**Background**

A weather laboratory needs a multirotor drone that profiles the lower atmosphere. It climbs through the air, turns into the wind and logs temperature, humidity and pressure. Between campaigns the same aircraft is shown to visitors, so it comes with a display stand.

**Goals**

- Fly for 15 minutes in hover and profile to 1,800 m above ground.
- Carry up to 205 g of instruments, exchangeable in the field without tools.
- Use the laboratory's sensors: three bead thermistors on 3 mm stems and three humidity chips of 5 × 2 mm section. They need at least 10 m/s of air and no direct sun on the sensing ends.
- Hold position in wind of 22 m/s.
- Find its landing pad by a downward rangefinder and camera.
- On the stand, show the aircraft about 30 degrees nose down. It lifts off by hand, without tools.

**Constraints**

- 20 aircraft with stands a year.
- Flying mass at most 2.6 kg with the heaviest instruments.
- Turning rotors within 750 × 750 mm.
- Stand footprint at most 350 × 350 mm.
- Air from -20 to 40 °C, damp, with drizzle.
- Landings at 3 g, including on two feet while drifting.
- Motors stay without supply until armed by hand, at a point at least 50 mm from any blade's path.
- Materials, bought units and shop time: about €4,000 for each aircraft with its stand.

The maker is a small aircraft and instrument workshop with machining, sheet work, plastics, printing, textile and electronics benches. Its usual suppliers offer castings, mouldings, extrusions, composite stock, circuit boards and flight electronics.

The designer's answer:

**Lifting 2.35 kg inside a 750 mm square**

I aim for 2.25 kg with the usual instruments. The heaviest package adds about 0.1 kg, which makes 2.35 kg, or 23 N.

Six rotors in two rows of three, with 20 mm between discs, could be 236 mm across in this square. Together they sweep 0.262 m². Four rotors of 279 mm sweep 0.245 m², nearly as much, with two fewer motors and arms. I take four, at 400 mm across and 300 mm fore and aft. The swept outline is 679 × 579 mm. Neighbouring discs stay 21 mm apart, and a body 100 mm wide fits between left and right.

Each rotor gives 12 N, so 48 N in all, twice the heaviest weight. That takes 0.2 N m and 15 A per motor. The bought 700 rpm/V outrunner is rated at 0.34 N m and 25 A and drives the propeller directly. A four-channel 35 A controller covers it.

**Fifteen minutes from one pack**

Ideal hover power for 22 N on 0.245 m² is about 134 W. At half that efficiency I count on 270 W. Fifteen minutes then takes 67.5 Wh. A four-cell pack of 5,870 mAh holds 87 Wh and weighs 520 g. A second pack would bring the craft to 2.87 kg, over the limit.

The climb lifts 22 N by 1,800 m, which is 11 Wh of work and perhaps 22 Wh from the pack. A profile must therefore be shorter than a hover flight.

**Air that has not been warmed**

Bare sensors under the body would sit in sun and in air warmed by the electronics. A boom ahead of the discs would reach past 290 mm from the centre, where it is easily knocked. I put an L-shaped duct in the nose, with its mouth 174 mm ahead of centre, between the front discs.

The fan sits at the foot of the 30 mm bore, downstream of all six sensors, so its heat leaves with the air. The sensors enter the rear wall at 45 degrees. A 9 mm ledge runs on from the intake's floor. The steepest ray past its lip passes about 6 mm above the upper bead.

I estimate 5 l/s. Over the bore's full 707 mm² that would be a mean of only 7 m/s. The bend should throw the flow onto the rear wall, where the sensors are, at over 12 m/s, but I can't rest the target on it. So a flat wall hangs from the ledge, 1.5 mm ahead of the bore's axis, and leaves the air 400 mm² beside the sensors. The mean there is 12.5 m/s at 5 l/s and still 10 m/s at 4 l/s. The wall stays below the steepest ray, so it lets in no more sun.

At 12.5 m/s the air's dynamic pressure is 94 Pa. If three times that is lost on the way, the fan must give about 280 Pa, and I count on 350 Pa at 5 l/s. But the wall ends only 8 mm above the fan's blades, which makes their inflow uneven, so the flow has to be measured.

**A nose that comes off by hand**

The body splits 24 mm ahead of centre. The nose shell drops over the front arms on two notches, and a cloth band 44 mm wide closes the joint with hook-and-loop. Screws would need a tool, and latches would add parts to a 2 mm wall. The band is coated against drizzle.

The nose has its own battery, so only two data cables cross the joint. Each has a latched plug and a loop, which lets the nose lie beside the frame before they are parted.

Moulds for two shells this large would cost tens of thousands of euros. At 20 craft a year that would eat a large share of the €4,000. Both shells are therefore printed in PLA, standing on their joint faces. White keeps sun heating down.

**Arms and the hard landing**

On two feet at 3 g, with the heaviest instruments, each foot takes 35 N upwards and, at worst, 21 N from the drift, 40 mm below the arm's axis. At the root clamp's outer face the moment is 34.6 N × 196 mm + 21.1 N × 40 mm = 7.6 N m with the drift's force outwards, and 7.9 N m with it across the arm. Flight thrust gives only 12 N × 167 mm = 2 N m.

A 16 × 14 mm tube has a section modulus of 166 mm³, so the landing stress is up to 48 MPa before allowing for the locating hole. That hole sits in the outer root clamp, on the stretched side, and can treble this to 140 MPa or more, depending on the lay-up. The supplier has to state what the drilled tube bears; if it is too little, the hole must move to the inner clamp. A tube weighs 16 g against 28 g in aluminium. The tubes come cut and drilled.

Each tube lies in two milled aluminium clamps at the root and two at the tip. A single 2 mm centre plate would see 7.6 N m on a strip about 33 mm wide, or 350 MPa, and would be limp. Two plates 25 mm apart work as flanges instead, about 280 N in each, or 4 MPa on that strip.

The plates are 2 mm FR4, drilled and routed like bare circuit boards. Carbon sheet would be lighter and stiffer, but the price aim speaks against it where FR4 is strong enough. The feet are 3.2 mm FR4. The drift force bends one to about 29 MPa at its neck.

**Stacking the body**

The autopilot and speed controller sit on the lower plate, and the autopilot's top stands through the upper one. The battery lies above on a printed tray, 2.6 mm clear of the autopilot, with its front end 42 mm ahead of centre for balance. It slides out forwards when the nose is off. A deck above it carries the satellite receiver and compass.

The rangefinder looks down at the left side and the landing camera under the tail. Apart from the feet, the camera's lens is the lowest point, 14.4 mm above the ground.

**Wiring and arming**

Motor leads run inside the tubes, past rubber liners that cover the carbon edges. The front motors' leads pass the autopilot through a tunnel under the power module. With all motors at their peak the supply carries 136 A. The plug takes 150 A peak and 120 A steady.

A latching button in the tail wall works the main switch. Its edge is about 60 mm from the nearest disc. With the button out, the speed controller has no supply.

**A stand that lets go by hand**

A printed cradle, 88 × 102 mm, sits slanted on a plastic pipe. The craft's weight pulls 11 N down the slope, and two 8 mm dowels in 9 mm holes of the bottom plate hold it. Their points gather the craft from 4 mm aside.

If it is knocked sideways, the holes' spacing shrinks by 75 × (1 − cos 8°) = 0.7 mm. The tilted 2 mm plate also cuts the play in each hole to 0.6 mm, so the dowels jam before 8 degrees. The base is 305 mm square. At 3.4 kg in all, about 17 N at 300 mm height would tip it. A visitor's elbow can do that, so the base is screwed to a heavy table, or to a plinth that is fixed to the floor. It has four countersunk holes near its corners, and four 4 × 25 wood screws come with it, which bite 15 mm. A push of 100 N at 300 mm height then pulls about 50 N on each of two screws. The stand is not to be shown loose.

**Assembly and service**

Saddles and speed controller go on the bottom plate first. Each arm is built aside with its motor and then laid in. The tip plates rest on equal parallels while the inner root clamps close, which sets the shafts parallel.

The motor and supply leads are soldered before the middle plate goes on. Deck, rear shell, propellers and battery follow, with the nose and band last. In the nose, only the battery's plug is fitted after the probes, so each probe comes out alone.

**Check against the brief**

- 15 minutes in hover: not shown. It takes 67.5 of 87 Wh, or 72 Wh with the heaviest package, and the 5 V electronics add 2 Wh. That cuts into the last fifth, which a lithium polymer pack should keep. Hover power is to be measured; if it is no lower, the pack must grow within the mass limit. A cold pack gives less, so -20 °C is to be tested.
- 1,800 m profile: to be tested.
- 205 g, exchanged without tools: met; the band's hold on the heaviest nose in a hard landing is to be tested.
- 10 m/s at the sensors: to be tested before release. The mean is 12.5 m/s at the estimated 5 l/s, and 10 m/s at 4 l/s.
- No sun on the sensing ends: met by geometry. Up to half of the upper humidity chip, next to the wall, can be lit.
- Wind of 22 m/s: to be tested. At 40 degrees of tilt, 18.5 N is left against drag, which allows a drag area of 0.062 m².
- Rangefinder and camera: fitted; pad finding to be tested.
- Stand pose and lift-off: met, 30 degrees, no tools.
- Mass: 2.35 kg by estimate, too close to 2.6 kg to count as met. All parts, screws and cables are to be summed, and the craft is to be weighed. If it is over, the battery tray must be hollowed first.
- Rotor outline: met, 679 × 579 mm of 750 × 750 mm.
- Stand: met, 305 mm square of 350 mm.
- -20 to 40 °C and drizzle: to be tested. PLA softens not far above 50 °C, so a craft left in a hot car may warp. If printed parts creep in the heat test, they must be made in ASA. The motors have only bearing shields and varnish.
- 3 g landings: the foot stress is low, but the drilled tube's strength is open; the whole arm is to be tested.
- Arming: met, about 60 mm against 50 mm. That suits a fingertip, not a whole hand. So the autopilot is set to keep the rotors locked until the pilot, standing clear, frees them by radio, and to lock them again after landing. Each craft's lock is tried with the propellers off before delivery.
- €4,000 at 20 a year: not costed. Printed shells, FR4 plates and bought tubes serve it; parts, printing and bench hours have to be priced before release.

Three more weak spots remain. Every battery change means taking the nose off; the laboratory must be asked whether that suits it. The intake draws air about 44 mm from the discs, so rotor inflow may disturb the readings. They are to be compared with a mast's, and if they differ, the intake must reach further forward. The craft balances an estimated 7 mm aft of centre, so the rear motors work slightly harder, at about 6 N of their 12 N each.

design.py (build123d, millimetres) builds the pieces and their assembly, and ends with product, the parts list, where each made piece names the folder of its shop programs. Its other words: bodies: what moves as one, the first standing still; joins: how the copies of a body hold; joints: a tree, each at 0 in the pose drawn; after: joints that move first; holds_by: the pair that keeps a setting, or hand, or load; loose: taken away before the rest moves; cables: drawn only; order: each copy with the way it comes from, and how far; show: about six seconds of the product at work; yearly: how many are made in a year; spec: the ratings, loads, sizes and flows of such a product; turn: leaves its place by turning; drives: what moves each axis; tools: tool points with their payload; balances: it walks, flies, swims or balances. Part 1 of 3:

FILE: design.py
"""2: a weather-profiling quadcopter with an aspirated sensor nose, on its display stand.

Craft frame: x to port, y aft, z up, origin midway between the rotors on the plane of the arm tubes.
Arm frame: x outward along the tube, origin on the motor's axis.
"""
import math

from build123d import *


# ---- Stand and pose
BASE_SIDE, BASE_T, BASE_CORNER = 305, 10, 3
CONE_D, CONE_TOP_D, CONE_H, CONE_RIM = 80, 40, 48, 2
CONE_SCREW_R, CONE_SCREW_L, BASE_SCREW_D, BASE_SINK_D = 25, 25, 4.5, 8
TABLE_SCREW = 130  # from the middle, each way: holes for the four wood screws 4 x 25 that hold the base on its table
POST_D, POST_WALL, POST_L = 33.4, 3.4, 148  # one-inch schedule 40 pipe
GLUE_PLAY = 0.35  # on the diameter of a printed seat
CRAFT_AT, CRAFT_PITCH, CRAFT_YAW = (0, 0, 195), 30, -45
TILT, LIFT = 40, 200  # the steepest tilt in flight, and the height at which it clears the stand
CRADLE_X, CRADLE_Y, CRADLE_T, SOCKET_D, SOCKET_DEPTH = 44, (-70, 32), 6, 40, 12
CRADLE_CORNER, HEAD_POCKET = 6, (9, 2.4)
# The dowels' points gather the craft from 4 aside; their shanks jam in the bottom plate before it has rolled 8 degrees
DOWEL_D, DOWEL_L, DOWEL_OUT, DOWEL_PLAY, DOWEL_TIP_D, DOWEL_POINT, DOWEL_EDGE = 8, 36, 24, 1, 1, 9, 0.5
DOWEL_HOLES = [(x, 20) for x in (-37.5, 37.5)]
DOWELS = [(x, y + DOWEL_PLAY / 2) for x, y in DOWEL_HOLES]  # the craft hangs on them by the rear walls of its holes

# ---- Arms
ROTOR_X, ROTOR_Y, SWEEP = 200, 150, 16
TUBE_D, TUBE_BORE, TUBE_L, TUBE_TIP = 16, 14, 220, 27
TIP_CLAMPS, ROOT_CLAMPS = (24, -24), (-170, -190)
PEG_HOLE = 3.1  # in the tube's underside, for the tips of two saddle screws
CLAMP_T, CLAMP_HALF, CLAMP_WAIST, CLAMP_PITCH, CLAMP_GAP = 6, 15.5, 10.3, 12.5, 0.5
CAP_TOP, SADDLE_FOOT, EAR_T, EAR_GAP = 12, -13, 5, 3.5
SCALLOP_R, SCALLOP_DEPTH, CLAMP_FILLET = 4.5, 1.2, 1.6
FOOT_SCREWS = [(x, y) for y in (7, -7) for x in (-7.5, 7.5)]
FOOT_T, FOOT_HEAD, FOOT_NECK, FOOT_LEG, FOOT_TIP = 3.2, 11, 5.5, 4, -40
LINER_BORE, LINER_L, LINER_LIP, LINER_PLAY = 10, 10, 1.5, 0.1
PHASE_D, PHASE_PITCH, PHASE_Z = 3, 3.1, 4.4  # motor leads: 16 AWG in silicone
TIP_PLATE_R, TIP_PLATE_WAIST, TIP_WINDOW = 18, 10, (32, 16)
M3_CLEAR, M2_CLEAR, HEAD_CLEAR = 3.4, 2.4, 6.2
PILOT_29, PILOT_22 = 2.3, 1.7  # for thread-forming screws 2.9 and 2.2

# ---- Centre frame, under the shells
PLATE_T, PLATE_CORNER = 2, 3
BELLY, FLOOR = SADDLE_FOOT - PLATE_T, SADDLE_FOOT  # the bottom plate's faces
CEILING, MID_TOP = CAP_TOP, CAP_TOP + PLATE_T  # the middle plate's faces
STANDOFF_AF, SHORT_L, LONG_L, STUD_L, STANDOFF_TAP = 5.5, CEILING - FLOOR, 55, 8, 8
STUD_RELIEF, EDGE_BREAK = (2.3, 0.8), 0.3
STANDOFFS = [(side * x, y) for x, y in ((36, -10), (29, 70)) for side in (1, -1)]
DECK_Z = MID_TOP + LONG_L
DECK_TOP = DECK_Z + PLATE_T
DECK_OUTLINE = [(25, -28), (41, -15), (41, -6), (34, -1), (34, 76), (9, 92)]
ROOF_POST = (0, 84)
PLATE_HALF, WAIST_HALF, WAIST_Y = 45, 35, (-4, 85)
TAIL_HALF, TAIL_END = 28, 176
CUBE_WINDOW = (-20, 20, -69, -18)
POWER_WINDOW, FAN_SLOT, FAN_SLOT_AT, COOLING_D = (12, 37), (12, 5.5), (0, -107), 22

# ---- Shells. Rows: y, half width at the skirt, half width at the crease, crease height, roof height, fullness of the crown
WALL, SKIRT, SPLIT_Y, SPLIT_GAP = 2, -19, -24, 0.2
BAND_W, BAND_T, BAND_BEND, BAND_FLAT = 44, 0.5, 1, 0.6
JOINT_SECTION = (50, 50, 81, 105, 0.487)
REAR_ROWS = [
    (SPLIT_Y + BAND_W / 2, *JOINT_SECTION),
    (40, 50, 50, 78, 104, 0.52),
    (84, 50, 50, 73, 101, 0.58),
    (100, 49, 49, 70, 96, 0.55),
    (116, 46, 46, 67, 86, 0.48),
    (132, 42, 42, 64, 79, 0.44),
    (150, 39, 39, 63, 78, 0.45),
    (181, 35, 35, 63, 78, 0.47),
]
NOSE_ROWS = [
    (SPLIT_Y - BAND_W / 2, *JOINT_SECTION),
    (-70, 50, 50, 78, 104, 0.52),
    (-95, 49.5, 49.5, 71, 100, 0.56),
    (-119, 46, 46.5, 63, 92, 0.58),
    (-135, 37, 39, 58, 84, 0.54),
    (-149, 15, 28, 56, 78, 0.44),
    (-161, 3, 16.5, 55, 73, 0.3),
]
FLARE_H, STATIONS = 16, 30
TAIL_Y, TAIL_RISE_Y, TAIL_SKIRT, TAIL_EDGE = REAR_ROWS[-1][0], 136, 1, 1.2
ANTENNA_NOTCH = (36, 13)
FIN_T, FIN_EDGE = 4, 1.2
FIN = [(96, 93), (150, 103), (179, 131), (203, 131), (184, 77), (TAIL_Y - 3, 75), (120, 75)]
NOTCH_W = 17.4
TAB_W, TAB_T, TAB_FOOT = 44, 4, DECK_TOP + 0.4
LUGS = [(x, y) for y in (4, 78) for x in (41, -41)]
LUG_W, LUG_H, INSERT_D, INSERT_L = 8, 8, 4, 4
ROOF_BOSS_D, ROOF_SPOT_D, ROOF_BOSS_T = 11, 6.6, 4

# ---- Nose duct, shelves and sensors
DUCT_Y, DUCT_D, DUCT_BORE, DUCT_BEND_Z = -145, 36, 30, 52
SCOOP_Y, SCOOP_LEAN, SCOOP_FOOT, SCOOP_SECTION = -174, 10, 50, (15, 18, 55, 74.5, 0.3)
SHADE_L, SHADE_T = 9, 1.6  # the intake's floor runs on into the bend, so that no sunbeam reaches a bead or a chip
THROAT_Y, THROAT_Z = -1.5, (10, 40)  # the wall that leaves the air 400 mm2 beside the sensors: its face from the bore's axis, and the face's heights
FAN_TOP, FAN_PLAY, FAN_NOTCH = 3, 0.6, (7, -15)
FAN_D, FAN_BORE, FAN_H, FAN_POD_D, FAN_POD_L, FAN_BLADES = 31.8, 29.6, 18, 13, 24, 6
FAN_HUB_H, FAN_SPINNER, FAN_SHAFT_D, FAN_SHAFT_L = 8, 5, 1.5, 10
SENSOR_SLANT, SENSOR_REACH, SLEEVE_D, SLEEVE_L, COLLAR_L = 45, 11, 8.4, 10, 4
THERMISTORS = [(-4.5, 39), (-11, 18), (11, 18)]  # x and height in the duct's rear wall
HYGROMETERS = [(4.5, 39), (-7.5, 29), (7.5, 29)]
THERMISTOR_D, HYGROMETER, SENSOR_PLAY, SENSOR_LEAD_IN = 3, (5, 2), 0.5, 0.35
SHELF_X, SHELF_T, SHELF_Y, SHELF_FOOT = 19, 2.4, (-120, -56), 39
SHELF_SLOTS, SHELF_SLOT, SHELF_SLOT_Z = (-101, -77), (21, 3.6), 46
BOARD_T, BOARD_HOLE, SENSOR_BOARD, SENSOR_BOARD_AT = 1.6, 2.7, (36, 58), (0, -87, 73)
SENSOR_BOARD_SCREWS = [(x, y) for y in (-25, 25) for x in (-14.5, 14.5)]
RAIL_W = 8
# Sockets on the sensor board, in craft x and y
HYGROMETER_SOCKETS = [(x, -71) for x in (0, -9, 9)]  # at the open end, clear of the probes' way out
CONVERTER_SOCKETS = [(-12, y) for y in (-103, -92, -81)]
FAN_SOCKET, NOSE_SUPPLY_SOCKET, UPLINK_SOCKET = (12.5, -82), (12.5, -94), (0, -63)
CONVERTER, CONVERTER_Z = (4, 10, 25), 51
NOSE_BATTERY, NOSE_BATTERY_AT, TAPE_T = (17, 54, 35), (-81, 39), 1
XT30, XT30_AT = (5.2, 20, 10.2), (5, -67, 41)
FAN_DRIVER, FAN_DRIVER_AT = (4, 20, 11), (-89, 40)  # between the board's screws, and under its way out
# In-line plugs of the two data cables: length mated, width, height; and where they lie, under the battery's way out
BUS_PLUG, BUS_PLUG_AT = (24, 12.5, 5), (-22, -93, 19)
FAN_PLUG, FAN_PLUG_AT = (24, 10, 4), (22, FAN_SLOT_AT[1], 19)

# ---- Motor and propeller
MOTOR_D, MOTOR_H, MOTOR_FOOT_D, MOTOR_BASE_H = 41.8, 31, 32, 6
MOTOR_SCREWS = [(9.5, 45), (12.5, 135), (9.5, 225), (12.5, 315)]  # radius and angle: pairs 19 and 25 apart
MOTOR_TAP, PROP_TAP, MOTOR_CLEAR_D, BASE_VENT = 5, 6, 9, (11, 2.6)
SHAFT_D, SHAFT_OUT, CLIP_Z, CLIP = 4, 5, 1.3, (3.2, 7, 0.6)
BEARING, BEARING_Z, BEARING_TUBE_D, BEARING_TUBE_TOP = (4, 9, 4), (2, 18), 13, 22
STATOR_D, STATOR_Z, STATOR_H, STATOR_YOKE_D, TEETH, TOOTH_W = 34.6, 9, 10, 18, 12, 2.6
MAGNETS, MAGNET_T, AIR_GAP, MAGNET_GAP = 14, 2, 0.4, 1.4
BELL_FOOT, BELL_SHOULDER, BELL_TOP, BELL_TOP_D, SEAT_D, VENTS = 6.6, 21, 29, 38, 20, 6
PROP_D, PROP_PITCH, PROP_HUB_D, PROP_HUB_T, PROP_SCREW = 279, 140, 20, 3.5, 6
# Blade stations: radius, chord, thickness, share of the full pitch angle, sweep, rise
BLADE = [(8.5, 10, 2.8, 0, 0, 0), (14, 15, 3, 0.04, 0, 0), (22, 18, 3, 0.22, 0.5, 0.4), (33, 26, 2.8, 0.62, 2, 1), (48, 31, 2.5, 0.92, 3.5, 1.5),
         (70, 29, 2.1, 1, 3.2, 2), (95, 24, 1.7, 1, 2, 2.4), (118, 18, 1.3, 1, 1, 2.6), (133, 13.5, 1, 1, 0.4, 2.7), (PROP_D / 2 - 0.1, 9.5, 0.8, 1, 0.6, 2.7)]
PROP_CAP_D, PROP_CAP_T, PROP_CAP_RIM = 20, 2, 0.4
PROP_ANGLES, PROP_HANDS = (87, 79, 87, 85), (-1, 1, -1, 1)  # hand: +1 turns anticlockwise seen from above

# ---- Electrics in the body
BATTERY, BATTERY_FRONT = (44, 138, 42), -42  # as far forward as the nose allows, for balance
PULL_TAB, PULL_TAB_X, PULL_TAB_LEAN = (16, 0.6, 22), 10, 35
TRAY_T, TRAY_Y = 9.6, (-17, 76, 90)
TRAY_RAIL, TRAY_PLAY, TRAY_STOP = (2, 5), 1, (24, 8, 28)
TRAY_SCREWS = [(x, y) for y in (-8, 68) for x in (18, -18)]
STRAP_W, STRAP_T, STRAP_Z = 20, 1.5, 41
BATTERY_PAD, BATTERY_PAD_Y = (20, 30, 4), 20  # soft polyurethane foam with a slick skin; squeezed 0.6, it presses with under 20 N
CARRIER, CARRIER_FRONT, CUBE, CUBE_Y, AUTOPILOT_H = (44, 95, 15), -69, 38, -38, 30
FOAM, FOAM_X = (11, 80, 4), 16
ESC_SIDE, ESC_Y, ESC_PITCH, ESC_SPACER, ESC_PAD_PITCH, ESC_SUPPLY_PITCH = 42, 58, 30.5, 3, 4, 10
POWER_MODULE, POWER_AT, POWER_MOUNT_H, POWER_TAP = (20, 44, 12), (-34.5, -40), 12, 8
POWER_SCREWS, SWITCH_SOCKET_Y = [(-38.5, y) for y in (-56, -24)], -30
EC5, EC5_Y, EC5_PITCH, EC5_SOCKET_H, EC5_GRIP = (10, 20.5, 20), -51, 10.2, 12, 0.04
SUPPLY_D = 5.5  # supply leads: 10 AWG in silicone, 140 A
TUNNEL_X, TUNNEL, FENCE_END = -29.3, (6.4, 9.8), 22  # for the front motors' six leads
GPS_D, GPS_H, GPS_Y, GPS_PAD = 76, 16, 22, 40
BUS_BOARD, BUS_AT, BUS_PITCH = (52, 12.5), (-2, -76.5), 9.8
# Side-entry JST GH sockets, 4.25 high with their plugs, pass under the battery; the autopilot's faces aft (1), the others forward
BUS_FACING, BUS_SOCKET_Y, BUS_PLUG_Z = (-1, 1, -1, -1, -1), 2.9, 2.1
BUS_SOCKETS = [((k - 2) * BUS_PITCH, facing * BUS_SOCKET_Y) for k, facing in enumerate(BUS_FACING)]
LIDAR, LIDAR_AT, LIDAR_GLAND = (20, 28, 30), (37, -56, -12), 6
MOUNT_X, MOUNT_Y, MOUNT_TOP, MOUNT_WALL, MOUNT_PLAY = (25, 42), (-82, -18), 23, 4, 0.3
MOUNT_SCREWS, USB_WINDOW, USB_Y = [(34, -78), (34, -22)], (12, 13), -32
RADIO, RADIO_FRONT, ANTENNA_X = (32, 51, 12), 124, 10
SMA_D, SMA_PITCH, SMA_L, SMA_HEX, SMA_PLUG_L, SMA_GRIP = 6.35, 0.706, 12, 8, 10, 4  # SMA, 1/4-36 UNS
WHIP_D, WHIP_L, WHIP_NECK, WHIP_RINGS = 8, 40, (6, 6), (33, 35.5)
CAMERA, CAMERA_Y, CAMERA_SPACER, LENS_Y, LENS_L = (52, 51), 150.5, 3, -16, 18
CAMERA_SOCKET, LENS_HOLDER, LENS_EAR = (14, 8, 5), (17, 17, 6), 10
CAMERA_BOLTS = [(x, y) for y in (-20.5, 20.5) for x in (22, -22)]
CAMERA_MOUNT_T, CAMERA_POST_D = 3, 8
RECEIVER, RECEIVER_Y, RECEIVER_RISER = (18, 12, 5), 150, (41, 44)
# The arming button faces aft from the tail wall, 68 above the ground and 60 from the nearest rotor disc
BUTTON_Z, BUTTON_BUSH_D, BUTTON_BUSH_L, BUTTON_HOLE, BUTTON_HEAD, BUTTON_FACE = 28, 12, 12, 12.2, (14, 1.5), (9, 1.8)
BUTTON_L, BUTTON_TAG_L, BUTTON_TAGS, BUTTON_NUT = 18, 5, 5, (14, 3)

# ---- Places worked out from the sizes
CRAFT = Pos(CRAFT_AT) * Rot(0, 0, CRAFT_YAW) * Rot(CRAFT_PITCH, 0, 0)
FLIP = Rot(180, 0, 0)
ALONG_X, ALONG_Y = Plane.YZ.location, Rot(-90, 0, 0)  # turn a piece's z to x, or to y
UP = (Align.CENTER, Align.CENTER, Align.MIN)
DOWN = (Align.CENTER, Align.CENTER, Align.MAX)
# Front left, rear left, rear right, front right
ARMS = [Pos(sx * ROTOR_X, sy * ROTOR_Y) * Rot(0, 0, 90 - sx * (90 - sy * SWEEP)) for sx, sy in ((1, -1), (1, 1), (-1, 1), (-1, -1))]
MOTOR_HOLES = [(r * math.cos(math.radians(a)), r * math.sin(math.radians(a))) for r, a in MOTOR_SCREWS]
TIP_SCREWS = [(s, t) for s in TIP_CLAMPS for t in (-CLAMP_PITCH, CLAMP_PITCH)]
TIP_CENTRE_SCREWS = [(TIP_CLAMPS[1], 0)]
ROOT_SCREWS = [tuple((arm * Pos(s, t)).position)[:2] for arm in ARMS for s in ROOT_CLAMPS for t in (-CLAMP_PITCH, 0, CLAMP_PITCH)]
# The inner clamps are drawn shut before the middle plate goes on, so that the arms can be set first
SETTING_SCREWS = [at for k, at in enumerate(ROOT_SCREWS) if k % 6 in (3, 5)]
THROUGH_SCREWS = [at for k, at in enumerate(ROOT_SCREWS) if k % 6 in (0, 2)]
CENTRE_SCREWS = ROOT_SCREWS[1::3]
# The middle screws of the outer root saddles and of the inner tip saddles end in holes of the tube, and so place and clock it
ROOT_PEGS = ROOT_SCREWS[1::6]
SADDLE_SCREWS = [at for k, at in enumerate(ROOT_SCREWS) if k % 6 != 1]
ESC_SCREWS = [(x * ESC_PITCH / 2, ESC_Y + y * ESC_PITCH / 2) for y in (-1, 1) for x in (1, -1)]
CAMERA_SCREWS = [(x, CAMERA_Y + y) for x, y in CAMERA_BOLTS]
CONE_SCREWS = [(CONE_SCREW_R * math.cos(a), CONE_SCREW_R * math.sin(a)) for a in map(math.radians, (90, 210, 330))]
BATTERY_Z, BATTERY_REAR = MID_TOP + TRAY_T, BATTERY_FRONT + BATTERY[1]
CARRIER_Z = FLOOR + FOAM[2]
RADIO_Z = CEILING - RADIO[2]
CAMERA_Z = RADIO_Z - CAMERA_MOUNT_T - CAMERA_SPACER
CARRIER_REAR, CARRIER_TOP = CARRIER_FRONT + CARRIER[1], CARRIER_Z + CARRIER[2]
CARRIER_SOCKETS = {
    "power": (-15, CARRIER_FRONT, 2.5), "fan": (0, CARRIER_FRONT, 2.5), "gps": (CARRIER[0] / 2, 10, -2), "bus": (BUS_AT[0] + BUS_SOCKETS[1][0], -61, CARRIER_TOP),
    "radio": (-5, CARRIER_REAR, 2), "camera": (1, CARRIER_REAR, 2), "motors": (8, CARRIER_REAR, 2), "receiver": (16, CARRIER_REAR, 2),
}
POWER_Z = FLOOR + POWER_MOUNT_H
SHELF_OUT = SHELF_X + SHELF_T
POST_TOP = CRAFT.inverse() * Pos(0, 0, BASE_T + POST_L)  # the post's end, in the craft frame


def sensor_place(x, z):
    """Where a sensor passes the duct's bore; its z points out of the duct, aft and up."""
    return Pos(x, DUCT_Y + math.sqrt((DUCT_BORE / 2) ** 2 - x * x), z) * Rot(SENSOR_SLANT - 90, 0, 0)


def on_arm(s, t):
    """x and y of a point that lies s along the rear left arm and t aft of it."""
    return tuple((ARMS[1] * Pos(s, t)).position)[:2]


def both_sides(half):
    """A closed outline from its port half, given front to rear."""
    return [*half, *((-x, y) for x, y in reversed(half))]


# ---------------------------------------------------------------- shells
def hull_section(y, skirt, half, crease, roof, full, foot=SKIRT):
    """A section across the body: flat bottom, sides that flare to the crease, arched crown."""
    crown, knee = crease + (roof - crease) * 4 / 3, max(crease - FLARE_H, (crease + foot) / 2)
    return Face(Wire([
        Edge.make_line((-skirt, y, foot), (skirt, y, foot)),
        Edge.make_bezier((skirt, y, foot), (skirt, y, knee), (half, y, crease)),
        Edge.make_bezier((half, y, crease), (full * half, y, crown), (-full * half, y, crown), (-half, y, crease)),
        Edge.make_bezier((-half, y, crease), (-skirt, y, knee), (-skirt, y, foot)),
    ]))


def faired(rows, y):
    """The row at y and its slopes, on curves that leave the first row level and never overshoot."""
    rates = [[(v - u) / (b[0] - a[0]) for u, v in zip(a[1:], b[1:])] for a, b in zip(rows, rows[1:])]
    slopes = [[0] * 5, *([2 * p * q / (p + q) if p * q > 0 else 0 for p, q in zip(a, b)] for a, b in zip(rates, rates[1:])), rates[-1]]
    k = min(sum(abs(y - rows[0][0]) >= abs(r[0] - rows[0][0]) for r in rows[1:]), len(rows) - 2)
    h = rows[k + 1][0] - rows[k][0]
    t = (y - rows[k][0]) / h
    ends = list(zip(rows[k][1:], rows[k + 1][1:], slopes[k], slopes[k + 1]))
    return ([(1 + 2 * t) * (1 - t) ** 2 * a + t * (1 - t) ** 2 * h * p + t * t * (3 - 2 * t) * b + t * t * (t - 1) * h * q for a, b, p, q in ends],
            [6 * t * (1 - t) * (b - a) / h + (1 - t) * (1 - 3 * t) * p + t * (3 * t - 2) * q for a, b, p, q in ends])


def hull(rows, start, end, wall=0):
    """The body from the joint at start to end; with a wall, the room inside it, open below."""
    sections = []
    for y in (rows[0][0] + (end - rows[0][0]) * k / STATIONS for k in range(STATIONS + 1)):
        sizes, slopes = faired(rows, y)
        skirt, half, _, roof, _ = (wall * math.hypot(1, s) for s in slopes)
        sections.append(hull_section(y, sizes[0] - skirt, sizes[1] - half, sizes[2] - 0.35 * roof, sizes[3] - roof, sizes[4], SKIRT - wall))
    with BuildPart() as body:
        loft(sections)
        extrude(sections[0], amount=abs(start - rows[0][0]), dir=(0, start - rows[0][0], 0))
    return body.part


def arm_notch(arm, rests):
    """The slot by which a shell drops over an arm; its crown rests on the tube, or clears it."""
    with BuildSketch(Plane(arm * Pos(ROOT_CLAMPS[0], 0) * ALONG_X)) as slot:
        with Locations((0, rests * (TUBE_D - NOTCH_W) / 2)):
            Circle(NOTCH_W / 2)
            Rectangle(NOTCH_W, -2 * SKIRT, align=(Align.CENTER, Align.MAX))
    return slot.sketch


def joint_tab(y):
    """The tab that hangs from the roof at the joint; a hand that presses on the roof sets it on the deck."""
    with BuildPart() as tab:
        extrude(hull_section(y - TAB_T / 2, *(v - WALL / 2 for v in JOINT_SECTION[:4]), JOINT_SECTION[4]), amount=TAB_T, dir=(0, 1, 0))
        with Locations((0, y, TAB_FOOT)):
            Box(TAB_W, 2 * TAB_T, JOINT_SECTION[3], align=UP, mode=Mode.INTERSECT)
    return tab.part


def fin():
    with BuildPart() as blade:
        with BuildSketch(Plane.YZ):
            Polygon(*FIN[::-1], align=None)
        extrude(amount=FIN_T / 2, both=True)
        chamfer([e for e in blade.edges().filter_by(Plane.YZ) if e.center().Z > FIN[4][1]], FIN_EDGE)
    return blade.part


def make_rear_shell():
    front = SPLIT_Y + SPLIT_GAP
    post_top = DECK_TOP + SHORT_L
    with BuildPart() as shell:
        add(hull(REAR_ROWS, front, TAIL_Y))
        chamfer(shell.faces().sort_by(Axis.Y)[-1].edges().sort_by(Axis.Z)[1:], TAIL_EDGE)
        add(fin())
        add(hull(REAR_ROWS, front - WALL, TAIL_Y - WALL, WALL), mode=Mode.SUBTRACT)
        add(joint_tab(front + TAB_T / 2))
        # The skirt rises toward the tail, where the antennas leave through a notch
        with BuildSketch(Plane.YZ):
            Polygon((TAIL_RISE_Y, SKIRT), (TAIL_RISE_Y, 2 * SKIRT), (2 * TAIL_Y - TAIL_RISE_Y, 2 * SKIRT), (2 * TAIL_Y - TAIL_RISE_Y, 2 * TAIL_SKIRT - SKIRT), align=None)
        extrude(amount=ROTOR_X, both=True, mode=Mode.SUBTRACT)
        with Locations((0, TAIL_Y, ANTENNA_NOTCH[1])):
            Box(ANTENNA_NOTCH[0], 4 * WALL, -2 * SKIRT, align=DOWN, mode=Mode.SUBTRACT)
        with Locations(Pos(0, TAIL_Y, BUTTON_Z) * ALONG_Y):
            Cylinder(BUTTON_HOLE / 2, 4 * WALL, mode=Mode.SUBTRACT)
        for arm in ARMS[1:3]:
            extrude(arm_notch(arm, rests=False), amount=TUBE_L / 3, mode=Mode.SUBTRACT)
        # Boss for the roof screw
        with Locations((*ROOF_POST, post_top)):
            Cylinder(ROOF_BOSS_D / 2, ROOF_BOSS_T - 0.4, align=UP)
            Cylinder(M3_CLEAR / 2, 3 * ROOF_BOSS_T, mode=Mode.SUBTRACT)
        with Locations((*ROOF_POST, post_top + ROOF_BOSS_T)):
            Cylinder(ROOF_SPOT_D / 2, ROOF_BOSS_T, align=UP, mode=Mode.SUBTRACT)
        # Lugs with heat-set inserts stand on the bottom plate
        for x, y in LUGS:
            reach = JOINT_SECTION[0] - WALL / 2 - abs(x)
            with BuildSketch(Plane.XY.offset(FLOOR)):
                with Locations(Pos(x, y) * Rot(0, 0, 180 * (x < 0))):
                    Circle(LUG_W / 2)
                    Rectangle(reach, LUG_W, align=(Align.MIN, Align.CENTER))
            extrude(amount=LUG_H)
            with Locations((x, y, FLOOR)):
                Cylinder(INSERT_D / 2, LUG_H, align=UP, mode=Mode.SUBTRACT)
    return shell.part


def duct_form(d):
    """The upright leg of the duct with its domed bend, d across."""
    with BuildPart() as form:
        with BuildSketch(Plane.YZ):
            with BuildLine():
                Polyline((DUCT_Y, DUCT_BEND_Z + d / 2), (DUCT_Y, SKIRT), (DUCT_Y + d / 2, SKIRT), (DUCT_Y + d / 2, DUCT_BEND_Z))
                CenterArc((DUCT_Y, DUCT_BEND_Z), d / 2, 0, 90)
            make_face()
        revolve(axis=Axis((0, DUCT_Y, 0), (0, 0, 1)))
    return form.part


def scoop_section(y, inset=0, drop=0, lean=0):
    """The intake's rounded triangle; at the mouth it leans back, to face forward and slightly up."""
    skirt, half, crease, roof, full = SCOOP_SECTION
    section = hull_section(y, skirt - inset, half - inset * 1.25, crease, roof - inset - drop, full, SCOOP_FOOT + inset)
    return section.rotate(Axis((0, y, SCOOP_FOOT), (1, 0, 0)), -lean)


def shelves():
    """Two upright shelves with slots for leads, and on them the rails for the sensor board."""
    length, middle, height = SHELF_Y[1] - SHELF_Y[0], sum(SHELF_Y) / 2, JOINT_SECTION[3]
    with BuildPart() as part:
        for side in (1, -1):
            with Locations((side * (SHELF_X + SHELF_T / 2), middle, SHELF_FOOT)):
                Box(SHELF_T, length, height, align=UP)
            with Locations((side * (SHELF_X - RAIL_W / 2), middle, SENSOR_BOARD_AT[2])):
                Box(RAIL_W, length, height, align=UP)
        with Locations(*((0, y, SHELF_SLOT_Z) for y in SHELF_SLOTS)):
            Box(3 * SHELF_X, *SHELF_SLOT, mode=Mode.SUBTRACT)
        with Locations(SENSOR_BOARD_AT), Locations(*SENSOR_BOARD_SCREWS):
            Cylinder(PILOT_22 / 2, 6.5, align=UP, mode=Mode.SUBTRACT)
        add(hull(NOSE_ROWS, SPLIT_Y, DUCT_Y, WALL / 2), mode=Mode.INTERSECT)
    return part.part


def sun_shade():
    """A ledge across the front of the duct's bore, level with the intake's floor; the wall that hangs from it narrows the bore beside the sensors"""
    top, lip = SCOOP_FOOT + WALL + SHADE_T / 2, DUCT_Y - DUCT_BORE / 2 + SHADE_L
    under, front, face, (foot, shoulder) = top - SHADE_T, DUCT_Y - DUCT_D / 2, DUCT_Y + THROAT_Y, THROAT_Z
    with BuildPart() as shade:
        with BuildSketch(Plane.YZ):
            Polygon((front, top), (front, under), (lip - WALL, under), (face - WALL, shoulder), (face - WALL, foot), (face, foot), (face, shoulder), (lip, under), (lip, top), align=None)
        extrude(amount=DUCT_D / 2, both=True)
        with Locations((0, DUCT_Y)):
            Cylinder((DUCT_BORE + DUCT_D) / 4, 4 * DUCT_BEND_Z, mode=Mode.INTERSECT)
    return shade.part


def sensor_way(section):
    """A sensor's hole through its sleeve, with a lead-in at the mouth."""
    mouth = Plane.XY.offset(SLEEVE_L - SENSOR_LEAD_IN)
    with BuildPart() as hole:
        extrude(mouth * section, amount=-2 * SLEEVE_L)
        extrude(mouth * section, amount=SENSOR_LEAD_IN + 0.1, taper=-45)
    return hole.part


def make_nose_shell():
    rear, bow = SPLIT_Y - SPLIT_GAP, NOSE_ROWS[-1][0]
    round_way, flat_way = sensor_way(Circle((THERMISTOR_D + SENSOR_PLAY) / 2)), sensor_way(Rectangle(*(v + SENSOR_PLAY for v in HYGROMETER)))
    with BuildPart() as shell:
        add(hull(NOSE_ROWS, rear, bow))
        loft([scoop_section(SCOOP_Y, lean=SCOOP_LEAN), scoop_section(bow + WALL)], ruled=True)
        add(hull(NOSE_ROWS, rear + WALL, DUCT_Y + WALL, WALL), mode=Mode.SUBTRACT)
        add(duct_form(DUCT_D))
        add(joint_tab(rear - TAB_T / 2))
        add(shelves())
        with Locations(*(sensor_place(*at) for at in THERMISTORS + HYGROMETERS)):
            with Locations((0, 0, SLEEVE_L)):
                Cylinder(SLEEVE_D / 2, SLEEVE_L + SLEEVE_D / 2, align=DOWN)
        # The air's way: intake, bend, upright leg, fan seat
        add(duct_form(DUCT_BORE), mode=Mode.SUBTRACT)
        loft([scoop_section(SCOOP_Y - 1, WALL, lean=SCOOP_LEAN), scoop_section(bow, WALL, 1.5), scoop_section(DUCT_Y - 1, 1.6 * WALL, 6)], ruled=True, mode=Mode.SUBTRACT)
        add(sun_shade())
        with Locations((0, DUCT_Y, FAN_TOP)):
            Cylinder((FAN_D + FAN_PLAY) / 2, FAN_TOP - SKIRT, align=DOWN, mode=Mode.SUBTRACT)
        with Locations((0, DUCT_Y + DUCT_D / 2, FAN_NOTCH[1])):
            Box(FAN_NOTCH[0], 4 * WALL, -SKIRT, align=DOWN, mode=Mode.SUBTRACT)
        with Locations(*(sensor_place(*at) for at in THERMISTORS)):
            add(round_way, mode=Mode.SUBTRACT)
        with Locations(*(sensor_place(*at) for at in HYGROMETERS)):
            add(flat_way, mode=Mode.SUBTRACT)
        for arm in ARMS[::3]:
            extrude(arm_notch(arm, rests=True), amount=TUBE_L / 3, mode=Mode.SUBTRACT)
    return shell.part


def band_arch():
    """The band's crown: its radius, half angle and centre, and the height at which the sides bend into it."""
    half, _, crease, roof, _ = JOINT_SECTION
    rise = roof - crease
    centre = roof - (half ** 2 + rise ** 2) / (2 * rise)
    radius = roof + 0.1 - centre
    angle = math.asin((half - BAND_BEND) / math.hypot(radius - BAND_BEND, BAND_FLAT)) - math.atan2(BAND_FLAT, radius - BAND_BEND)
    return radius, math.degrees(angle), centre, centre + (radius - BAND_BEND) * math.cos(angle) - BAND_FLAT * math.sin(angle)


def make_band():
    """A band of coated, watertight cloth laps the joint of the shells by 22 each way, from skirt to skirt."""
    radius, angle, centre, knee = band_arch()
    half = JOINT_SECTION[0]
    with BuildPart() as band:
        with BuildSketch(Plane.XZ):
            with BuildLine():
                for out in (0, BAND_T):
                    Line((half + out, SKIRT), (half + out, knee))
                    shoulder = CenterArc((half - BAND_BEND, knee), BAND_BEND + out, 0, 90 - angle)
                    crown = CenterArc((0, centre), radius + out, 90 - angle, angle)
                    Line(shoulder @ 1, crown @ 0)
                Line((half, SKIRT), (half + BAND_T, SKIRT))
                mirror(about=Plane.YZ)
            make_face()
        extrude(amount=BAND_W / 2, both=True)
    return band.part


# ---------------------------------------------------------------- propellers and stand
def blade_section(r, chord, thick, share, sweep, rise, hand):
    """A cambered aerofoil at radius r; its leading edge faces the way that the blade turns."""
    angle = share * math.atan(PROP_PITCH / (2 * math.pi * r))

    def point(along, off):
        u, v = chord * (0.5 - along) - sweep, thick * (off + 1.6 * share * along * (1 - along))
        return Vector(r, hand * (u * math.cos(angle) - v * math.sin(angle)), PROP_HUB_T / 2 + rise + u * math.sin(angle) + v * math.cos(angle))

    form = [(1, 0.1), (0.65, 0.38), (0.3, 0.5), (0.08, 0.34)]
    skin = [*(point(a, t) for a, t in form), point(0, 0), *(point(a, -t) for a, t in form[::-1])]
    return Face(Wire([Edge.make_spline(skin, parameters=[0, 3.5, 7, 9.2, 10.4, 11.6, 13.8, 17.3, 20.8]), Edge.make_line(skin[-1], skin[0])]))


def propeller(hand):
    with BuildPart() as blade:
        loft([blade_section(*station, hand) for station in BLADE])
    with BuildPart() as prop:
        Cylinder(PROP_HUB_D / 2, PROP_HUB_T, align=UP)
        with PolarLocations(0, 2):
            add(blade.part)
        Hole(SHAFT_D / 2 + 0.02)
        with PolarLocations(PROP_SCREW, 2):
            Hole(1.6)
    return prop.part


def make_propeller_cw():
    return propeller(-1)


def make_propeller_ccw():
    return propeller(1)


def make_stand_base():
    with BuildPart() as base:
        with BuildSketch():
            RectangleRounded(BASE_SIDE, BASE_SIDE, BASE_CORNER)
        extrude(amount=BASE_T)
        with Locations(*(Pos(at) * FLIP for at in CONE_SCREWS)):
            CounterSinkHole(BASE_SCREW_D / 2, BASE_SINK_D / 2, BASE_T, 90)
        with Locations((0, 0, BASE_T)), GridLocations(2 * TABLE_SCREW, 2 * TABLE_SCREW, 2, 2):
            CounterSinkHole(BASE_SCREW_D / 2, BASE_SINK_D / 2, BASE_T, 90)
    return base.part


def make_stand_cone():
    bore = (POST_D + GLUE_PLAY) / 2
    with BuildPart() as cone:
        with BuildSketch(Plane.XZ):
            Polygon((bore, 0), (CONE_D / 2, 0), (CONE_D / 2, CONE_RIM), (CONE_TOP_D / 2, CONE_H), (bore + 0.8, CONE_H), (bore, CONE_H - 0.8), align=None)
        revolve(axis=Axis.Z)
        with Locations(*CONE_SCREWS):
            Cylinder(1.5, CONE_SCREW_L - BASE_T + 2, align=UP, mode=Mode.SUBTRACT)
    return cone.part


def make_stand_post():
    with BuildPart() as post:
        with BuildSketch():
            Circle(POST_D / 2)
            Circle(POST_D / 2 - POST_WALL, mode=Mode.SUBTRACT)
        extrude(amount=POST_L)
    return post.part


def make_stand_cradle():
    """A slanted pad on a socket for the post, in the craft frame"""
    with BuildPart() as cradle:
        with Locations(POST_TOP * Pos(0, 0, -SOCKET_DEPTH)):
            Cylinder(SOCKET_D / 2, 2 * SOCKET_D, align=UP)
        split(bisect_by=Plane.XY.offset(BELLY - CRADLE_T / 2), keep=Keep.BOTTOM)
        with BuildSketch(Plane.XY.offset(BELLY)):
            with Locations((0, sum(CRADLE_Y) / 2)):
                RectangleRounded(2 * CRADLE_X, CRADLE_Y[1] - CRADLE_Y[0], CRADLE_CORNER)
        extrude(amount=-CRADLE_T)
        with Locations(*((*at, BELLY) for at in DOWELS)):
            Cylinder(DOWEL_D / 2 + WALL + 0.2, DOWEL_L - DOWEL_OUT + WALL, align=DOWN)
            Cylinder((DOWEL_D + GLUE_PLAY) / 2, DOWEL_L - DOWEL_OUT, align=DOWN, mode=Mode.SUBTRACT)
        with Locations(*((x, y, BELLY) for x, y in STANDOFFS + LUGS + MOUNT_SCREWS + POWER_SCREWS if CRADLE_Y[0] < y < CRADLE_Y[1])):  # room for the belly's screw heads
            Cylinder(HEAD_POCKET[0] / 2, HEAD_POCKET[1], align=DOWN, mode=Mode.SUBTRACT)
        with Locations(POST_TOP):
            Cylinder((POST_D + GLUE_PLAY) / 2, SOCKET_DEPTH, align=DOWN, mode=Mode.SUBTRACT)
    return cradle.part


def make_dowel():
    """A pointed pin on which the craft hangs"""
    with BuildPart() as pin:
        with BuildSketch(Plane.XZ):
            Polygon((0, 0), (DOWEL_D / 2 - DOWEL_EDGE, 0), (DOWEL_D / 2, DOWEL_EDGE), (DOWEL_D / 2, DOWEL_L - DOWEL_POINT), (DOWEL_TIP_D / 2, DOWEL_L), (0, DOWEL_L), align=None)
        revolve(axis=Axis.Z)
    return pin.part


# ---------------------------------------------------------------- arms
def clamp_scallops(level):
    """The two hollows between a clamp's three screw pads."""
    with BuildSketch() as hollows:
        with Locations(*((side * CLAMP_PITCH / 2, level + math.copysign(SCALLOP_R - SCALLOP_DEPTH, level)) for side in (1, -1))):
            Circle(SCALLOP_R)
    return hollows.sketch


def make_clamp_cap():
    """Upper half of a tube clamp; the tube lies along z, and y is up."""
    with BuildPart() as cap:
        with BuildSketch() as outline:
            Polygon(*both_sides([(CLAMP_WAIST, CLAMP_GAP), (CLAMP_WAIST, CAP_TOP - EAR_T), (CLAMP_HALF, CAP_TOP - EAR_T), (CLAMP_HALF, CAP_TOP)]), align=None)
            fillet([v for v in outline.vertices() if abs(v.X) < CLAMP_PITCH and v.Y > CLAMP_GAP + 1], CLAMP_FILLET)
            Circle(TUBE_D / 2, mode=Mode.SUBTRACT)
            add(clamp_scallops(CAP_TOP), mode=Mode.SUBTRACT)
        extrude(amount=CLAMP_T / 2, both=True)
        with Locations(*FOOT_SCREWS[:2]):
            Hole(1)
        with Locations(*(Pos(x, CAP_TOP) * ALONG_Y for x in (CLAMP_PITCH, -CLAMP_PITCH))):
            Hole(1.6, CAP_TOP)
        with Locations(Pos(0, CAP_TOP) * ALONG_Y):
            Hole(1.5, CAP_TOP)
    return cap.part


def make_clamp_saddle():
    """Lower half: the clamp screws thread into its upper ears, the plate's screws into its lower ones."""
    with BuildPart() as saddle:
        with BuildSketch():
            Polygon(*both_sides([(CLAMP_HALF, SADDLE_FOOT), (CLAMP_HALF, -CLAMP_GAP)]), align=None)
            Circle(TUBE_D / 2, mode=Mode.SUBTRACT)
            add(clamp_scallops(SADDLE_FOOT), mode=Mode.SUBTRACT)
            with Locations(*((x, -CLAMP_GAP - EAR_T - EAR_GAP / 2) for x in (CLAMP_HALF, -CLAMP_HALF))):
                SlotOverall(2 * (CLAMP_HALF - CLAMP_WAIST), EAR_GAP, mode=Mode.SUBTRACT)
        extrude(amount=CLAMP_T / 2, both=True)
        with Locations(*FOOT_SCREWS[2:]):
            Hole(1)
        with Locations(*(Pos(x, 0) * ALONG_Y for x in (CLAMP_PITCH, 0, -CLAMP_PITCH))):
            Hole(1.5, -SADDLE_FOOT)
    return saddle.part


def tip_outline():
    """The waisted plate over an arm's two tip clamps, swelling round the motor."""
    neck = TIP_CLAMPS[0] - CLAMP_T
    with BuildSketch() as outline:
        half = [(CLAMP_HALF + 0.5, -TUBE_TIP), (CLAMP_HALF + 0.5, -neck - 2), (TIP_PLATE_WAIST, -neck + 4), (TIP_PLATE_WAIST, neck - 4), (CLAMP_HALF + 0.5, neck + 2), (CLAMP_HALF + 0.5, TUBE_TIP)]
        Polygon(*both_sides(half), align=None, rotation=90)
        Circle(TIP_PLATE_R)
        fillet(outline.vertices(), 2)
    return outline.sketch


def make_motor_plate():
    with BuildPart() as plate:
        extrude(tip_outline(), amount=PLATE_T)
        Hole(MOTOR_CLEAR_D / 2)
        with Locations(*MOTOR_HOLES, *TIP_CENTRE_SCREWS, *TIP_SCREWS):
            Hole(M3_CLEAR / 2)
    return plate.part


def make_tip_plate():
    with BuildPart() as plate:
        extrude(tip_outline(), amount=PLATE_T)
        with BuildSketch():
            SlotOverall(*TIP_WINDOW)
        extrude(amount=PLATE_T, mode=Mode.SUBTRACT)
        with Locations(*TIP_CENTRE_SCREWS, *TIP_SCREWS):
            Hole(M3_CLEAR / 2)
    return plate.part


def make_foot():
    """A short leg whose head covers the tube's end and lets the motor leads in."""
    with BuildPart() as foot:
        with BuildSketch() as outline:
            Polygon(*both_sides([(FOOT_LEG, FOOT_TIP), (FOOT_NECK, -FOOT_HEAD - 3), (FOOT_HEAD, -FOOT_HEAD), (FOOT_HEAD, FOOT_HEAD)]), align=None)
            fillet(outline.vertices(), PLATE_CORNER)
        extrude(amount=FOOT_T)
        Hole(TUBE_BORE / 2 + 0.25)
        with Locations(*FOOT_SCREWS):
            Hole(M2_CLEAR / 2)
    return foot.part


def sleeve(outside, bore, length):
    with BuildPart() as tube:
        Cylinder(outside / 2, length, align=UP)
        Hole(bore / 2)
    return tube.part


def make_arm_tube():
    """Its root is z = 0, and y is up."""
    with BuildPart() as tube:
        add(sleeve(TUBE_D, TUBE_BORE, TUBE_L))
        with Locations(*(Pos(0, 0, s + TUBE_L - TUBE_TIP) * ALONG_Y for s in (ROOT_CLAMPS[0], TIP_CLAMPS[1]))):
            Cylinder(PEG_HOLE / 2, TUBE_D, align=DOWN, mode=Mode.SUBTRACT)
    return tube.part


def make_tube_liner():
    """A stub of rubber hose that keeps the motor leads off the carbon edge at each end of a tube; silicone round the leads shuts the outer one against rain"""
    return sleeve(TUBE_BORE - LINER_PLAY, LINER_BORE, LINER_L)


def make_propeller_cap():
    with BuildPart() as cap:
        Cylinder(PROP_CAP_D / 2, PROP_CAP_T, align=UP)
        chamfer(cap.edges().sort_by(Axis.Z)[-1], PROP_CAP_RIM)
        Hole(SHAFT_D / 2 + 0.1)
        with PolarLocations(PROP_SCREW, 2):
            Hole(1.6)
    return cap.part


# ---------------------------------------------------------------- the outrunner motor, a bought unit
def make_motor_base():
    """Mounting flange and bearing tube, with a shoulder for each bearing."""
    seat, tube = BEARING[1] / 2, BEARING_TUBE_D / 2
    low, high = BEARING_Z[0] + BEARING[2], BEARING_Z[1]
    with BuildPart() as base:
        with BuildSketch(Plane.XZ):
            Polygon((seat, 0), (MOTOR_FOOT_D / 2, 0), (MOTOR_FOOT_D / 2 + 1, 1), (MOTOR_D / 2 - 0.5, MOTOR_BASE_H - 1), (MOTOR_D / 2 - 0.5, MOTOR_BASE_H), (tube + 1, MOTOR_BASE_H),
                    (tube + 1, STATOR_Z), (tube, STATOR_Z), (tube, BEARING_TUBE_TOP), (seat, BEARING_TUBE_TOP), (seat, high), (seat - 0.8, high), (seat - 0.8, low), (seat, low), align=None)
        revolve(axis=Axis.Z)
        with Locations(*MOTOR_HOLES):
            Cylinder(1.5, MOTOR_TAP, align=UP, mode=Mode.SUBTRACT)
        with Locations((MOTOR_D / 2, 0, MOTOR_BASE_H)):  # the way out for the three leads
            Box(MOTOR_D / 2 - 2, 3 * PHASE_PITCH + 0.5, MOTOR_BASE_H - 1.5, align=DOWN, mode=Mode.SUBTRACT)
        for angle in (90, 180, 270):
            with BuildSketch(Plane.YZ.rotated((0, 0, angle)).offset(MOTOR_FOOT_D / 2 - 2)):
                with Locations((0, MOTOR_BASE_H / 2)):
                    SlotOverall(*BASE_VENT)
            extrude(amount=MOTOR_D / 4, mode=Mode.SUBTRACT)
    return base.part


def make_motor_stator():
    """Twelve laminated teeth on a yoke"""
    with BuildPart() as stator:
        with BuildSketch(Plane.XY.offset(STATOR_Z)):
            Circle(STATOR_D / 2)
            Circle(STATOR_D / 2 - 1.2, mode=Mode.SUBTRACT)
            with PolarLocations(STATOR_D / 2, TEETH, 180 / TEETH):
                Rectangle(4, 1.8, mode=Mode.SUBTRACT)
            Circle(STATOR_YOKE_D / 2)
            with PolarLocations(STATOR_D / 4 - 0.4, TEETH):
                Rectangle(STATOR_D / 2, TOOTH_W)
            Circle(BEARING_TUBE_D / 2, mode=Mode.SUBTRACT)
        extrude(amount=STATOR_H)
    return stator.part


def make_motor_winding():
    """A coil on each tooth, joined by the phase links under the yoke"""
    inner, outer = STATOR_YOKE_D / 2 + 0.3, STATOR_D / 2 - 1.8
    with BuildPart() as coil:
        for x, thick in ((inner, 1), (outer, 2.1)):
            with BuildSketch(Plane.YZ.offset(x)):
                with Locations((0, STATOR_Z + STATOR_H / 2)):
                    RectangleRounded(TOOTH_W + 2 * thick, STATOR_H + 2 * thick + 1, thick + 0.8)
        loft()
        with Locations((0, 0, STATOR_Z)):
            Box(STATOR_D, TOOTH_W, STATOR_H, align=UP, mode=Mode.SUBTRACT)
    with BuildPart() as winding:
        with PolarLocations(0, TEETH):
            add(coil.part)
        with Locations((0, 0, STATOR_Z - 2.2)):
            add(sleeve(STATOR_YOKE_D + 4, STATOR_YOKE_D - 1, 1.4))
    return winding.part


def make_motor_magnets():
    """Fourteen magnets on their spacing ring"""
    inner = STATOR_D + 2 * AIR_GAP
    with BuildPart() as magnets:
        with Locations((0, 0, STATOR_Z - 0.5)):
            add(sleeve(inner + 2 * MAGNET_T, inner, STATOR_H + 2))
            with PolarLocations(inner / 2, MAGNETS):
                Box(3 * MAGNET_T, MAGNET_GAP, STATOR_H + 1, align=UP, mode=Mode.SUBTRACT)
    return magnets.part


def make_motor_bell():
    """Steel ring and vented crown, with the propeller's seat."""
    bore, hub = STATOR_D / 2 + AIR_GAP + MAGNET_T, BEARING_TUBE_TOP + 0.1
    with BuildPart() as bell:
        with BuildSketch(Plane.XZ):
            with BuildLine():
                Polyline((BELL_TOP_D / 2, BELL_TOP - 1), (BELL_TOP_D / 2 - 1, BELL_TOP), (SEAT_D / 2 + 2, BELL_TOP + 0.5), (SEAT_D / 2, MOTOR_H), (SHAFT_D / 2, MOTOR_H), (SHAFT_D / 2, hub),
                         (SHAFT_D / 2 + 0.8, hub), (SHAFT_D / 2 + 0.8, hub + 0.6), (SEAT_D / 2 - 1, hub + 1.5), (SEAT_D / 2 + 1, BELL_TOP - 2), (BELL_TOP_D / 2 - 1.8, BELL_TOP - 2),
                         (bore, BELL_SHOULDER), (bore, BELL_FOOT), (MOTOR_D / 2, BELL_FOOT), (MOTOR_D / 2, BELL_SHOULDER))
                RadiusArc((MOTOR_D / 2, BELL_SHOULDER), (BELL_TOP_D / 2, BELL_TOP - 1), -14)
            make_face()
        revolve(axis=Axis.Z)
        for k in range(VENTS):
            with BuildSketch(Plane.YZ.rotated((0, 0, 30 + k * 360 / VENTS)).offset(SEAT_D / 2 + 3)):
                with Locations((0, BELL_SHOULDER + 3.6)):
                    SlotOverall(12, 3.6)
            extrude(amount=MOTOR_D / 4, mode=Mode.SUBTRACT)
        with Locations((0, 0, MOTOR_H)), PolarLocations(PROP_SCREW, 2):
            Hole(1.5, PROP_TAP)
    return bell.part


def make_motor_shaft():
    with BuildPart() as shaft:
        with Locations((0, 0, 0.3)):
            Cylinder(SHAFT_D / 2, MOTOR_H + SHAFT_OUT - 0.3, align=UP)
        chamfer(shaft.edges().filter_by(GeomType.CIRCLE), 0.3)
        with Locations((0, 0, CLIP_Z)):
            add(sleeve(2 * SHAFT_D, CLIP[0], CLIP[2]), mode=Mode.SUBTRACT)
    return shaft.part


def make_motor_clip():
    with BuildPart() as clip:
        add(sleeve(CLIP[1], CLIP[0], CLIP[2]))
        with Locations((CLIP[1] / 2, 0)):
            Box(CLIP[1], 0.85 * CLIP[0], 3 * CLIP[2], mode=Mode.SUBTRACT)
    return clip.part


def make_motor_bearing():
    """Shielded ball bearing 684"""
    bore, outside, width = BEARING
    with BuildPart() as bearing:
        add(sleeve(outside, bore + 0.04, width))
        with Locations((0, 0, 0), (0, 0, width - 0.3)):
            add(sleeve(outside - 1.4, bore + 1.6, 0.3), mode=Mode.SUBTRACT)
    return bearing.part


# ---------------------------------------------------------------- centre frame
def root_edge(way):
    """The corners of a centre plate round the port root clamps, from the middle outward; way is 1 at the rear and -1 in front."""
    over, wide = CLAMP_T / 2 + 0.8, CLAMP_HALF + 1
    return [(x, way * y) for x, y in (on_arm(ROOT_CLAMPS[1] - over, wide + 1.5), on_arm(ROOT_CLAMPS[0] + over, wide), on_arm(ROOT_CLAMPS[0] + over, -wide))]


def lidar_notch(width, inner):
    """A bay in a plate's port edge for the rangefinder."""
    with BuildSketch() as bay:
        with Locations((inner, LIDAR_AT[1])):
            RectangleRounded(PLATE_HALF, width, 1.6, align=(Align.MIN, Align.CENTER))
    return bay.sketch


def make_bottom_plate():
    with BuildPart() as plate:
        with BuildSketch() as outline:
            Polygon(*both_sides([*root_edge(-1), (PLATE_HALF, -WAIST_Y[1] + 5), (PLATE_HALF, WAIST_Y[1] - 2), *root_edge(1)[::-1]]), align=None)
            fillet(outline.vertices(), PLATE_CORNER)
            add(lidar_notch(LIDAR[1] + 2 * MOUNT_PLAY, MOUNT_X[0] + 1), mode=Mode.SUBTRACT)
        extrude(amount=PLATE_T)
        with Locations(*ROOT_SCREWS, *STANDOFFS, *ESC_SCREWS, *LUGS, *MOUNT_SCREWS, *POWER_SCREWS):
            Hole(M3_CLEAR / 2)
        with Locations(*DOWEL_HOLES):
            Hole((DOWEL_D + DOWEL_PLAY) / 2)
        with Locations((0, ESC_Y)):
            Hole(COOLING_D / 2)
    return plate.part


def make_middle_plate():
    """Closes the root clamps, carries the battery and reaches back into the tail."""
    x0, x1, y0, y1 = CUBE_WINDOW
    with BuildPart() as plate:
        with BuildSketch() as outline:
            rear = root_edge(1)
            Polygon(*both_sides([*root_edge(-1), (PLATE_HALF, -WAIST_Y[1] + 5), (PLATE_HALF, WAIST_Y[0]), (WAIST_HALF, WAIST_Y[0]), (WAIST_HALF, WAIST_Y[1]), (rear[2][0] + 1, WAIST_Y[1]),
                                 rear[1], (TAIL_HALF, rear[1][1] + 8), (TAIL_HALF, TAIL_END)]), align=None)
            fillet(outline.vertices(), PLATE_CORNER)
            add(lidar_notch(LIDAR[1] + 2 * MOUNT_WALL + 1.2, LIDAR_AT[0] - LIDAR[0] / 2 - MOUNT_PLAY), mode=Mode.SUBTRACT)
            with Locations(((x0 + x1) / 2, (y0 + y1) / 2)):
                RectangleRounded(x1 - x0, y1 - y0, 1.6, mode=Mode.SUBTRACT)
            with Locations((POWER_AT[0], EC5_Y - EC5[1] / 2 - 1)):  # the plate comes off over the power module's sockets
                RectangleRounded(*POWER_WINDOW, 1.6, align=(Align.CENTER, Align.MIN), mode=Mode.SUBTRACT)
            with Locations(FAN_SLOT_AT):  # passes the fan cable's plug
                SlotOverall(*FAN_SLOT, mode=Mode.SUBTRACT)
        extrude(amount=PLATE_T)
        with Locations(*THROUGH_SCREWS, *CENTRE_SCREWS, *STANDOFFS, *TRAY_SCREWS, *MOUNT_SCREWS, *CAMERA_SCREWS):
            Hole(M3_CLEAR / 2)
        with Locations(*SETTING_SCREWS):
            Hole(HEAD_CLEAR / 2)
    return plate.part


def make_deck():
    """The top plate over the battery, which carries the satellite receiver."""
    with BuildPart() as deck:
        with BuildSketch() as outline:
            Polygon(*both_sides(DECK_OUTLINE), align=None)
            fillet(outline.vertices(), PLATE_CORNER)
        extrude(amount=PLATE_T)
        with Locations(*STANDOFFS, ROOF_POST):
            Hole(M3_CLEAR / 2)
    return deck.part


def standoff(length):
    with BuildPart() as post:
        Cylinder(0.59 * STANDOFF_AF, length, align=UP)
        chamfer(post.edges().filter_by(GeomType.CIRCLE), EDGE_BREAK)
        with BuildSketch():
            RegularPolygon(STANDOFF_AF / 2, 6, major_radius=False, rotation=30)
        extrude(amount=length, mode=Mode.INTERSECT)
        with Locations((0, 0, length)):
            Hole(1.5, STANDOFF_TAP)
    return post.part


def make_short_standoff():
    with BuildPart() as post:
        add(standoff(SHORT_L))
        Hole(1.5, STANDOFF_TAP)
    return post.part

def make_long_standoff():
    """Its stud passes the middle plate and screws into a short standoff."""
    with BuildPart() as post:
        add(standoff(LONG_L))
        Cylinder(1.5, STUD_L, align=DOWN)
        chamfer(post.edges().sort_by(Axis.Z)[0], EDGE_BREAK)
        with Locations((0, 0, -STUD_RELIEF[1])):
            add(sleeve(STANDOFF_AF, *STUD_RELIEF), mode=Mode.SUBTRACT)
    return post.part


def make_battery_tray():
    """Lifts the battery over the autopilot and its cables; two rails lead it in against a stop"""
    front, shoulder, neck = TRAY_Y
    inner = BATTERY[0] / 2 + TRAY_PLAY
    half, (stop_w, stop_t, stop_h) = inner + TRAY_RAIL[0], TRAY_STOP
    with BuildPart() as tray:
        with BuildSketch() as outline:  # narrow at the rear, where the key reaches the clamp screws
            Polygon(*both_sides([(half, front), (half, shoulder), (stop_w / 2, neck), (stop_w / 2, BATTERY_REAR + stop_t)]), align=None)
            fillet(outline.vertices(), 1.9)
        extrude(amount=TRAY_T)
        chamfer(tray.edges().group_by(Axis.Z)[-1].sort_by(Axis.Y)[0], 1)
        with BuildSketch():
            Polygon((half - 1, front + 2), (half, front + 2), (half, shoulder - 2), (inner, shoulder - 2), (inner, front + 8), align=None)
            mirror(about=Plane.YZ)
        extrude(amount=TRAY_T + TRAY_RAIL[1])
        with BuildSketch():
            with Locations((0, BATTERY_REAR + stop_t / 2)):
                RectangleRounded(stop_w, stop_t, 1.9)
        extrude(amount=TRAY_T + stop_h)
        with Locations(*TRAY_SCREWS):  # blind, so that no metal faces the cells
            Cylinder(INSERT_D / 2, INSERT_L + 2, align=UP, mode=Mode.SUBTRACT)
    return tray.part


def make_lidar_mount():
    """A frame between the plates that holds the rangefinder, with a window to the autopilot's USB socket."""
    (inner, outer), (front, rear), (_, y, foot) = MOUNT_X, MOUNT_Y, LIDAR_AT
    bay, back = LIDAR[1] + 2 * MOUNT_PLAY, LIDAR_AT[0] - LIDAR[0] / 2
    with BuildPart() as mount:
        with BuildSketch(Plane.YZ.offset(inner)):
            with Locations((front, FLOOR)):
                Rectangle(rear - front, CEILING - FLOOR, align=(Align.MIN, Align.MIN))
            with Locations((y, foot)):
                RectangleRounded(LIDAR[1] + 2 * MOUNT_WALL, MOUNT_TOP - foot, 2, align=(Align.CENTER, Align.MIN))
            with Locations((USB_Y, (FLOOR + CEILING) / 2)):
                RectangleRounded(*USB_WINDOW, 1, mode=Mode.SUBTRACT)
        extrude(amount=outer - inner)
        with Locations((back + 2 * MOUNT_PLAY, y, CEILING)):  # the back wall ends under the middle plate, whose web beside the autopilot so stays wide
            Box(outer, rear - front, MOUNT_TOP, align=(Align.MAX, Align.CENTER, Align.MIN), mode=Mode.SUBTRACT)
        with Locations((back, y, FLOOR)):
            Box(outer, bay, foot + LIDAR[2] - FLOOR, align=(Align.MIN, Align.CENTER, Align.MIN), mode=Mode.SUBTRACT)
        with BuildSketch(Plane.XY.offset(MOUNT_TOP)):  # slot for the rangefinder's lead
            with Locations((outer, y)):
                SlotCenterToCenter(2 * (outer - LIDAR_AT[0]), 7)
        extrude(amount=-2 * MOUNT_WALL, mode=Mode.SUBTRACT)
        with Locations((0, 0, CEILING)), Locations(*MOUNT_SCREWS):
            Hole(PILOT_29 / 2, CEILING - FLOOR)
    return mount.part


def make_power_mount():
    """Carries the power module. The front motors' leads run through its tunnel, and on behind its fence, clear of the autopilot"""
    (width, length, _), (x, y) = POWER_MODULE, POWER_AT
    with BuildPart() as mount:
        with BuildSketch(Plane.XY.offset(FLOOR)):
            with Locations(POWER_AT):
                RectangleRounded(width, length, 1)
            with Locations((x + width / 2, y)):
                Rectangle(x + width / 2 - TUNNEL_X + TUNNEL[0] / 2 - 0.5, FENCE_END - y, align=(Align.MAX, Align.MIN))
        extrude(amount=POWER_MOUNT_H)
        with Locations((TUNNEL_X, 0, FLOOR)):
            Box(TUNNEL[0], 4 * length, TUNNEL[1], align=UP, mode=Mode.SUBTRACT)
        with Locations((0, 0, POWER_Z)), Locations(*POWER_SCREWS):
            Hole(M3_CLEAR / 2)
    return mount.part


def make_camera_mount():
    """A plate on four posts: the radio lies on it, the landing camera hangs under it."""
    with BuildPart() as mount:
        with BuildSketch():
            RectangleRounded(CAMERA[0] + 2, CAMERA[1], PLATE_CORNER)
            with Locations((0, -CAMERA[1] / 2)):  # the camera's socket stands in this notch, which keeps the lens high
                Rectangle(CAMERA_SOCKET[0] + 2, 2 * CAMERA_SOCKET[1] + 2, mode=Mode.SUBTRACT)
        extrude(amount=-CAMERA_MOUNT_T)
        with Locations(*CAMERA_BOLTS):
            Cylinder(CAMERA_POST_D / 2, RADIO[2], align=UP)
            Hole(M3_CLEAR / 2)
    return mount.part


def pad(width, length, thick):
    with BuildPart() as piece:
        with BuildSketch():
            RectangleRounded(width, length, 1)
        extrude(amount=thick)
    return piece.part


def make_autopilot_pad():
    return pad(*FOAM)


def make_battery_pad():
    return pad(*BATTERY_PAD)


def make_bus_pad():
    return pad(BUS_BOARD[0] - 2, BUS_BOARD[1] - 2, TAPE_T)


def make_gps_pad():
    return pad(GPS_PAD, GPS_PAD, TAPE_T)


def make_nose_battery_pad():
    return pad(NOSE_BATTERY[2] - 2, NOSE_BATTERY[1] - 8, TAPE_T)


def make_sensor_board():
    with BuildPart() as board:
        add(pad(*SENSOR_BOARD, BOARD_T))
        with Locations(*SENSOR_BOARD_SCREWS):
            Hole(BOARD_HOLE / 2)
    return board.part


def make_bus_board():
    return pad(*BUS_BOARD, BOARD_T)
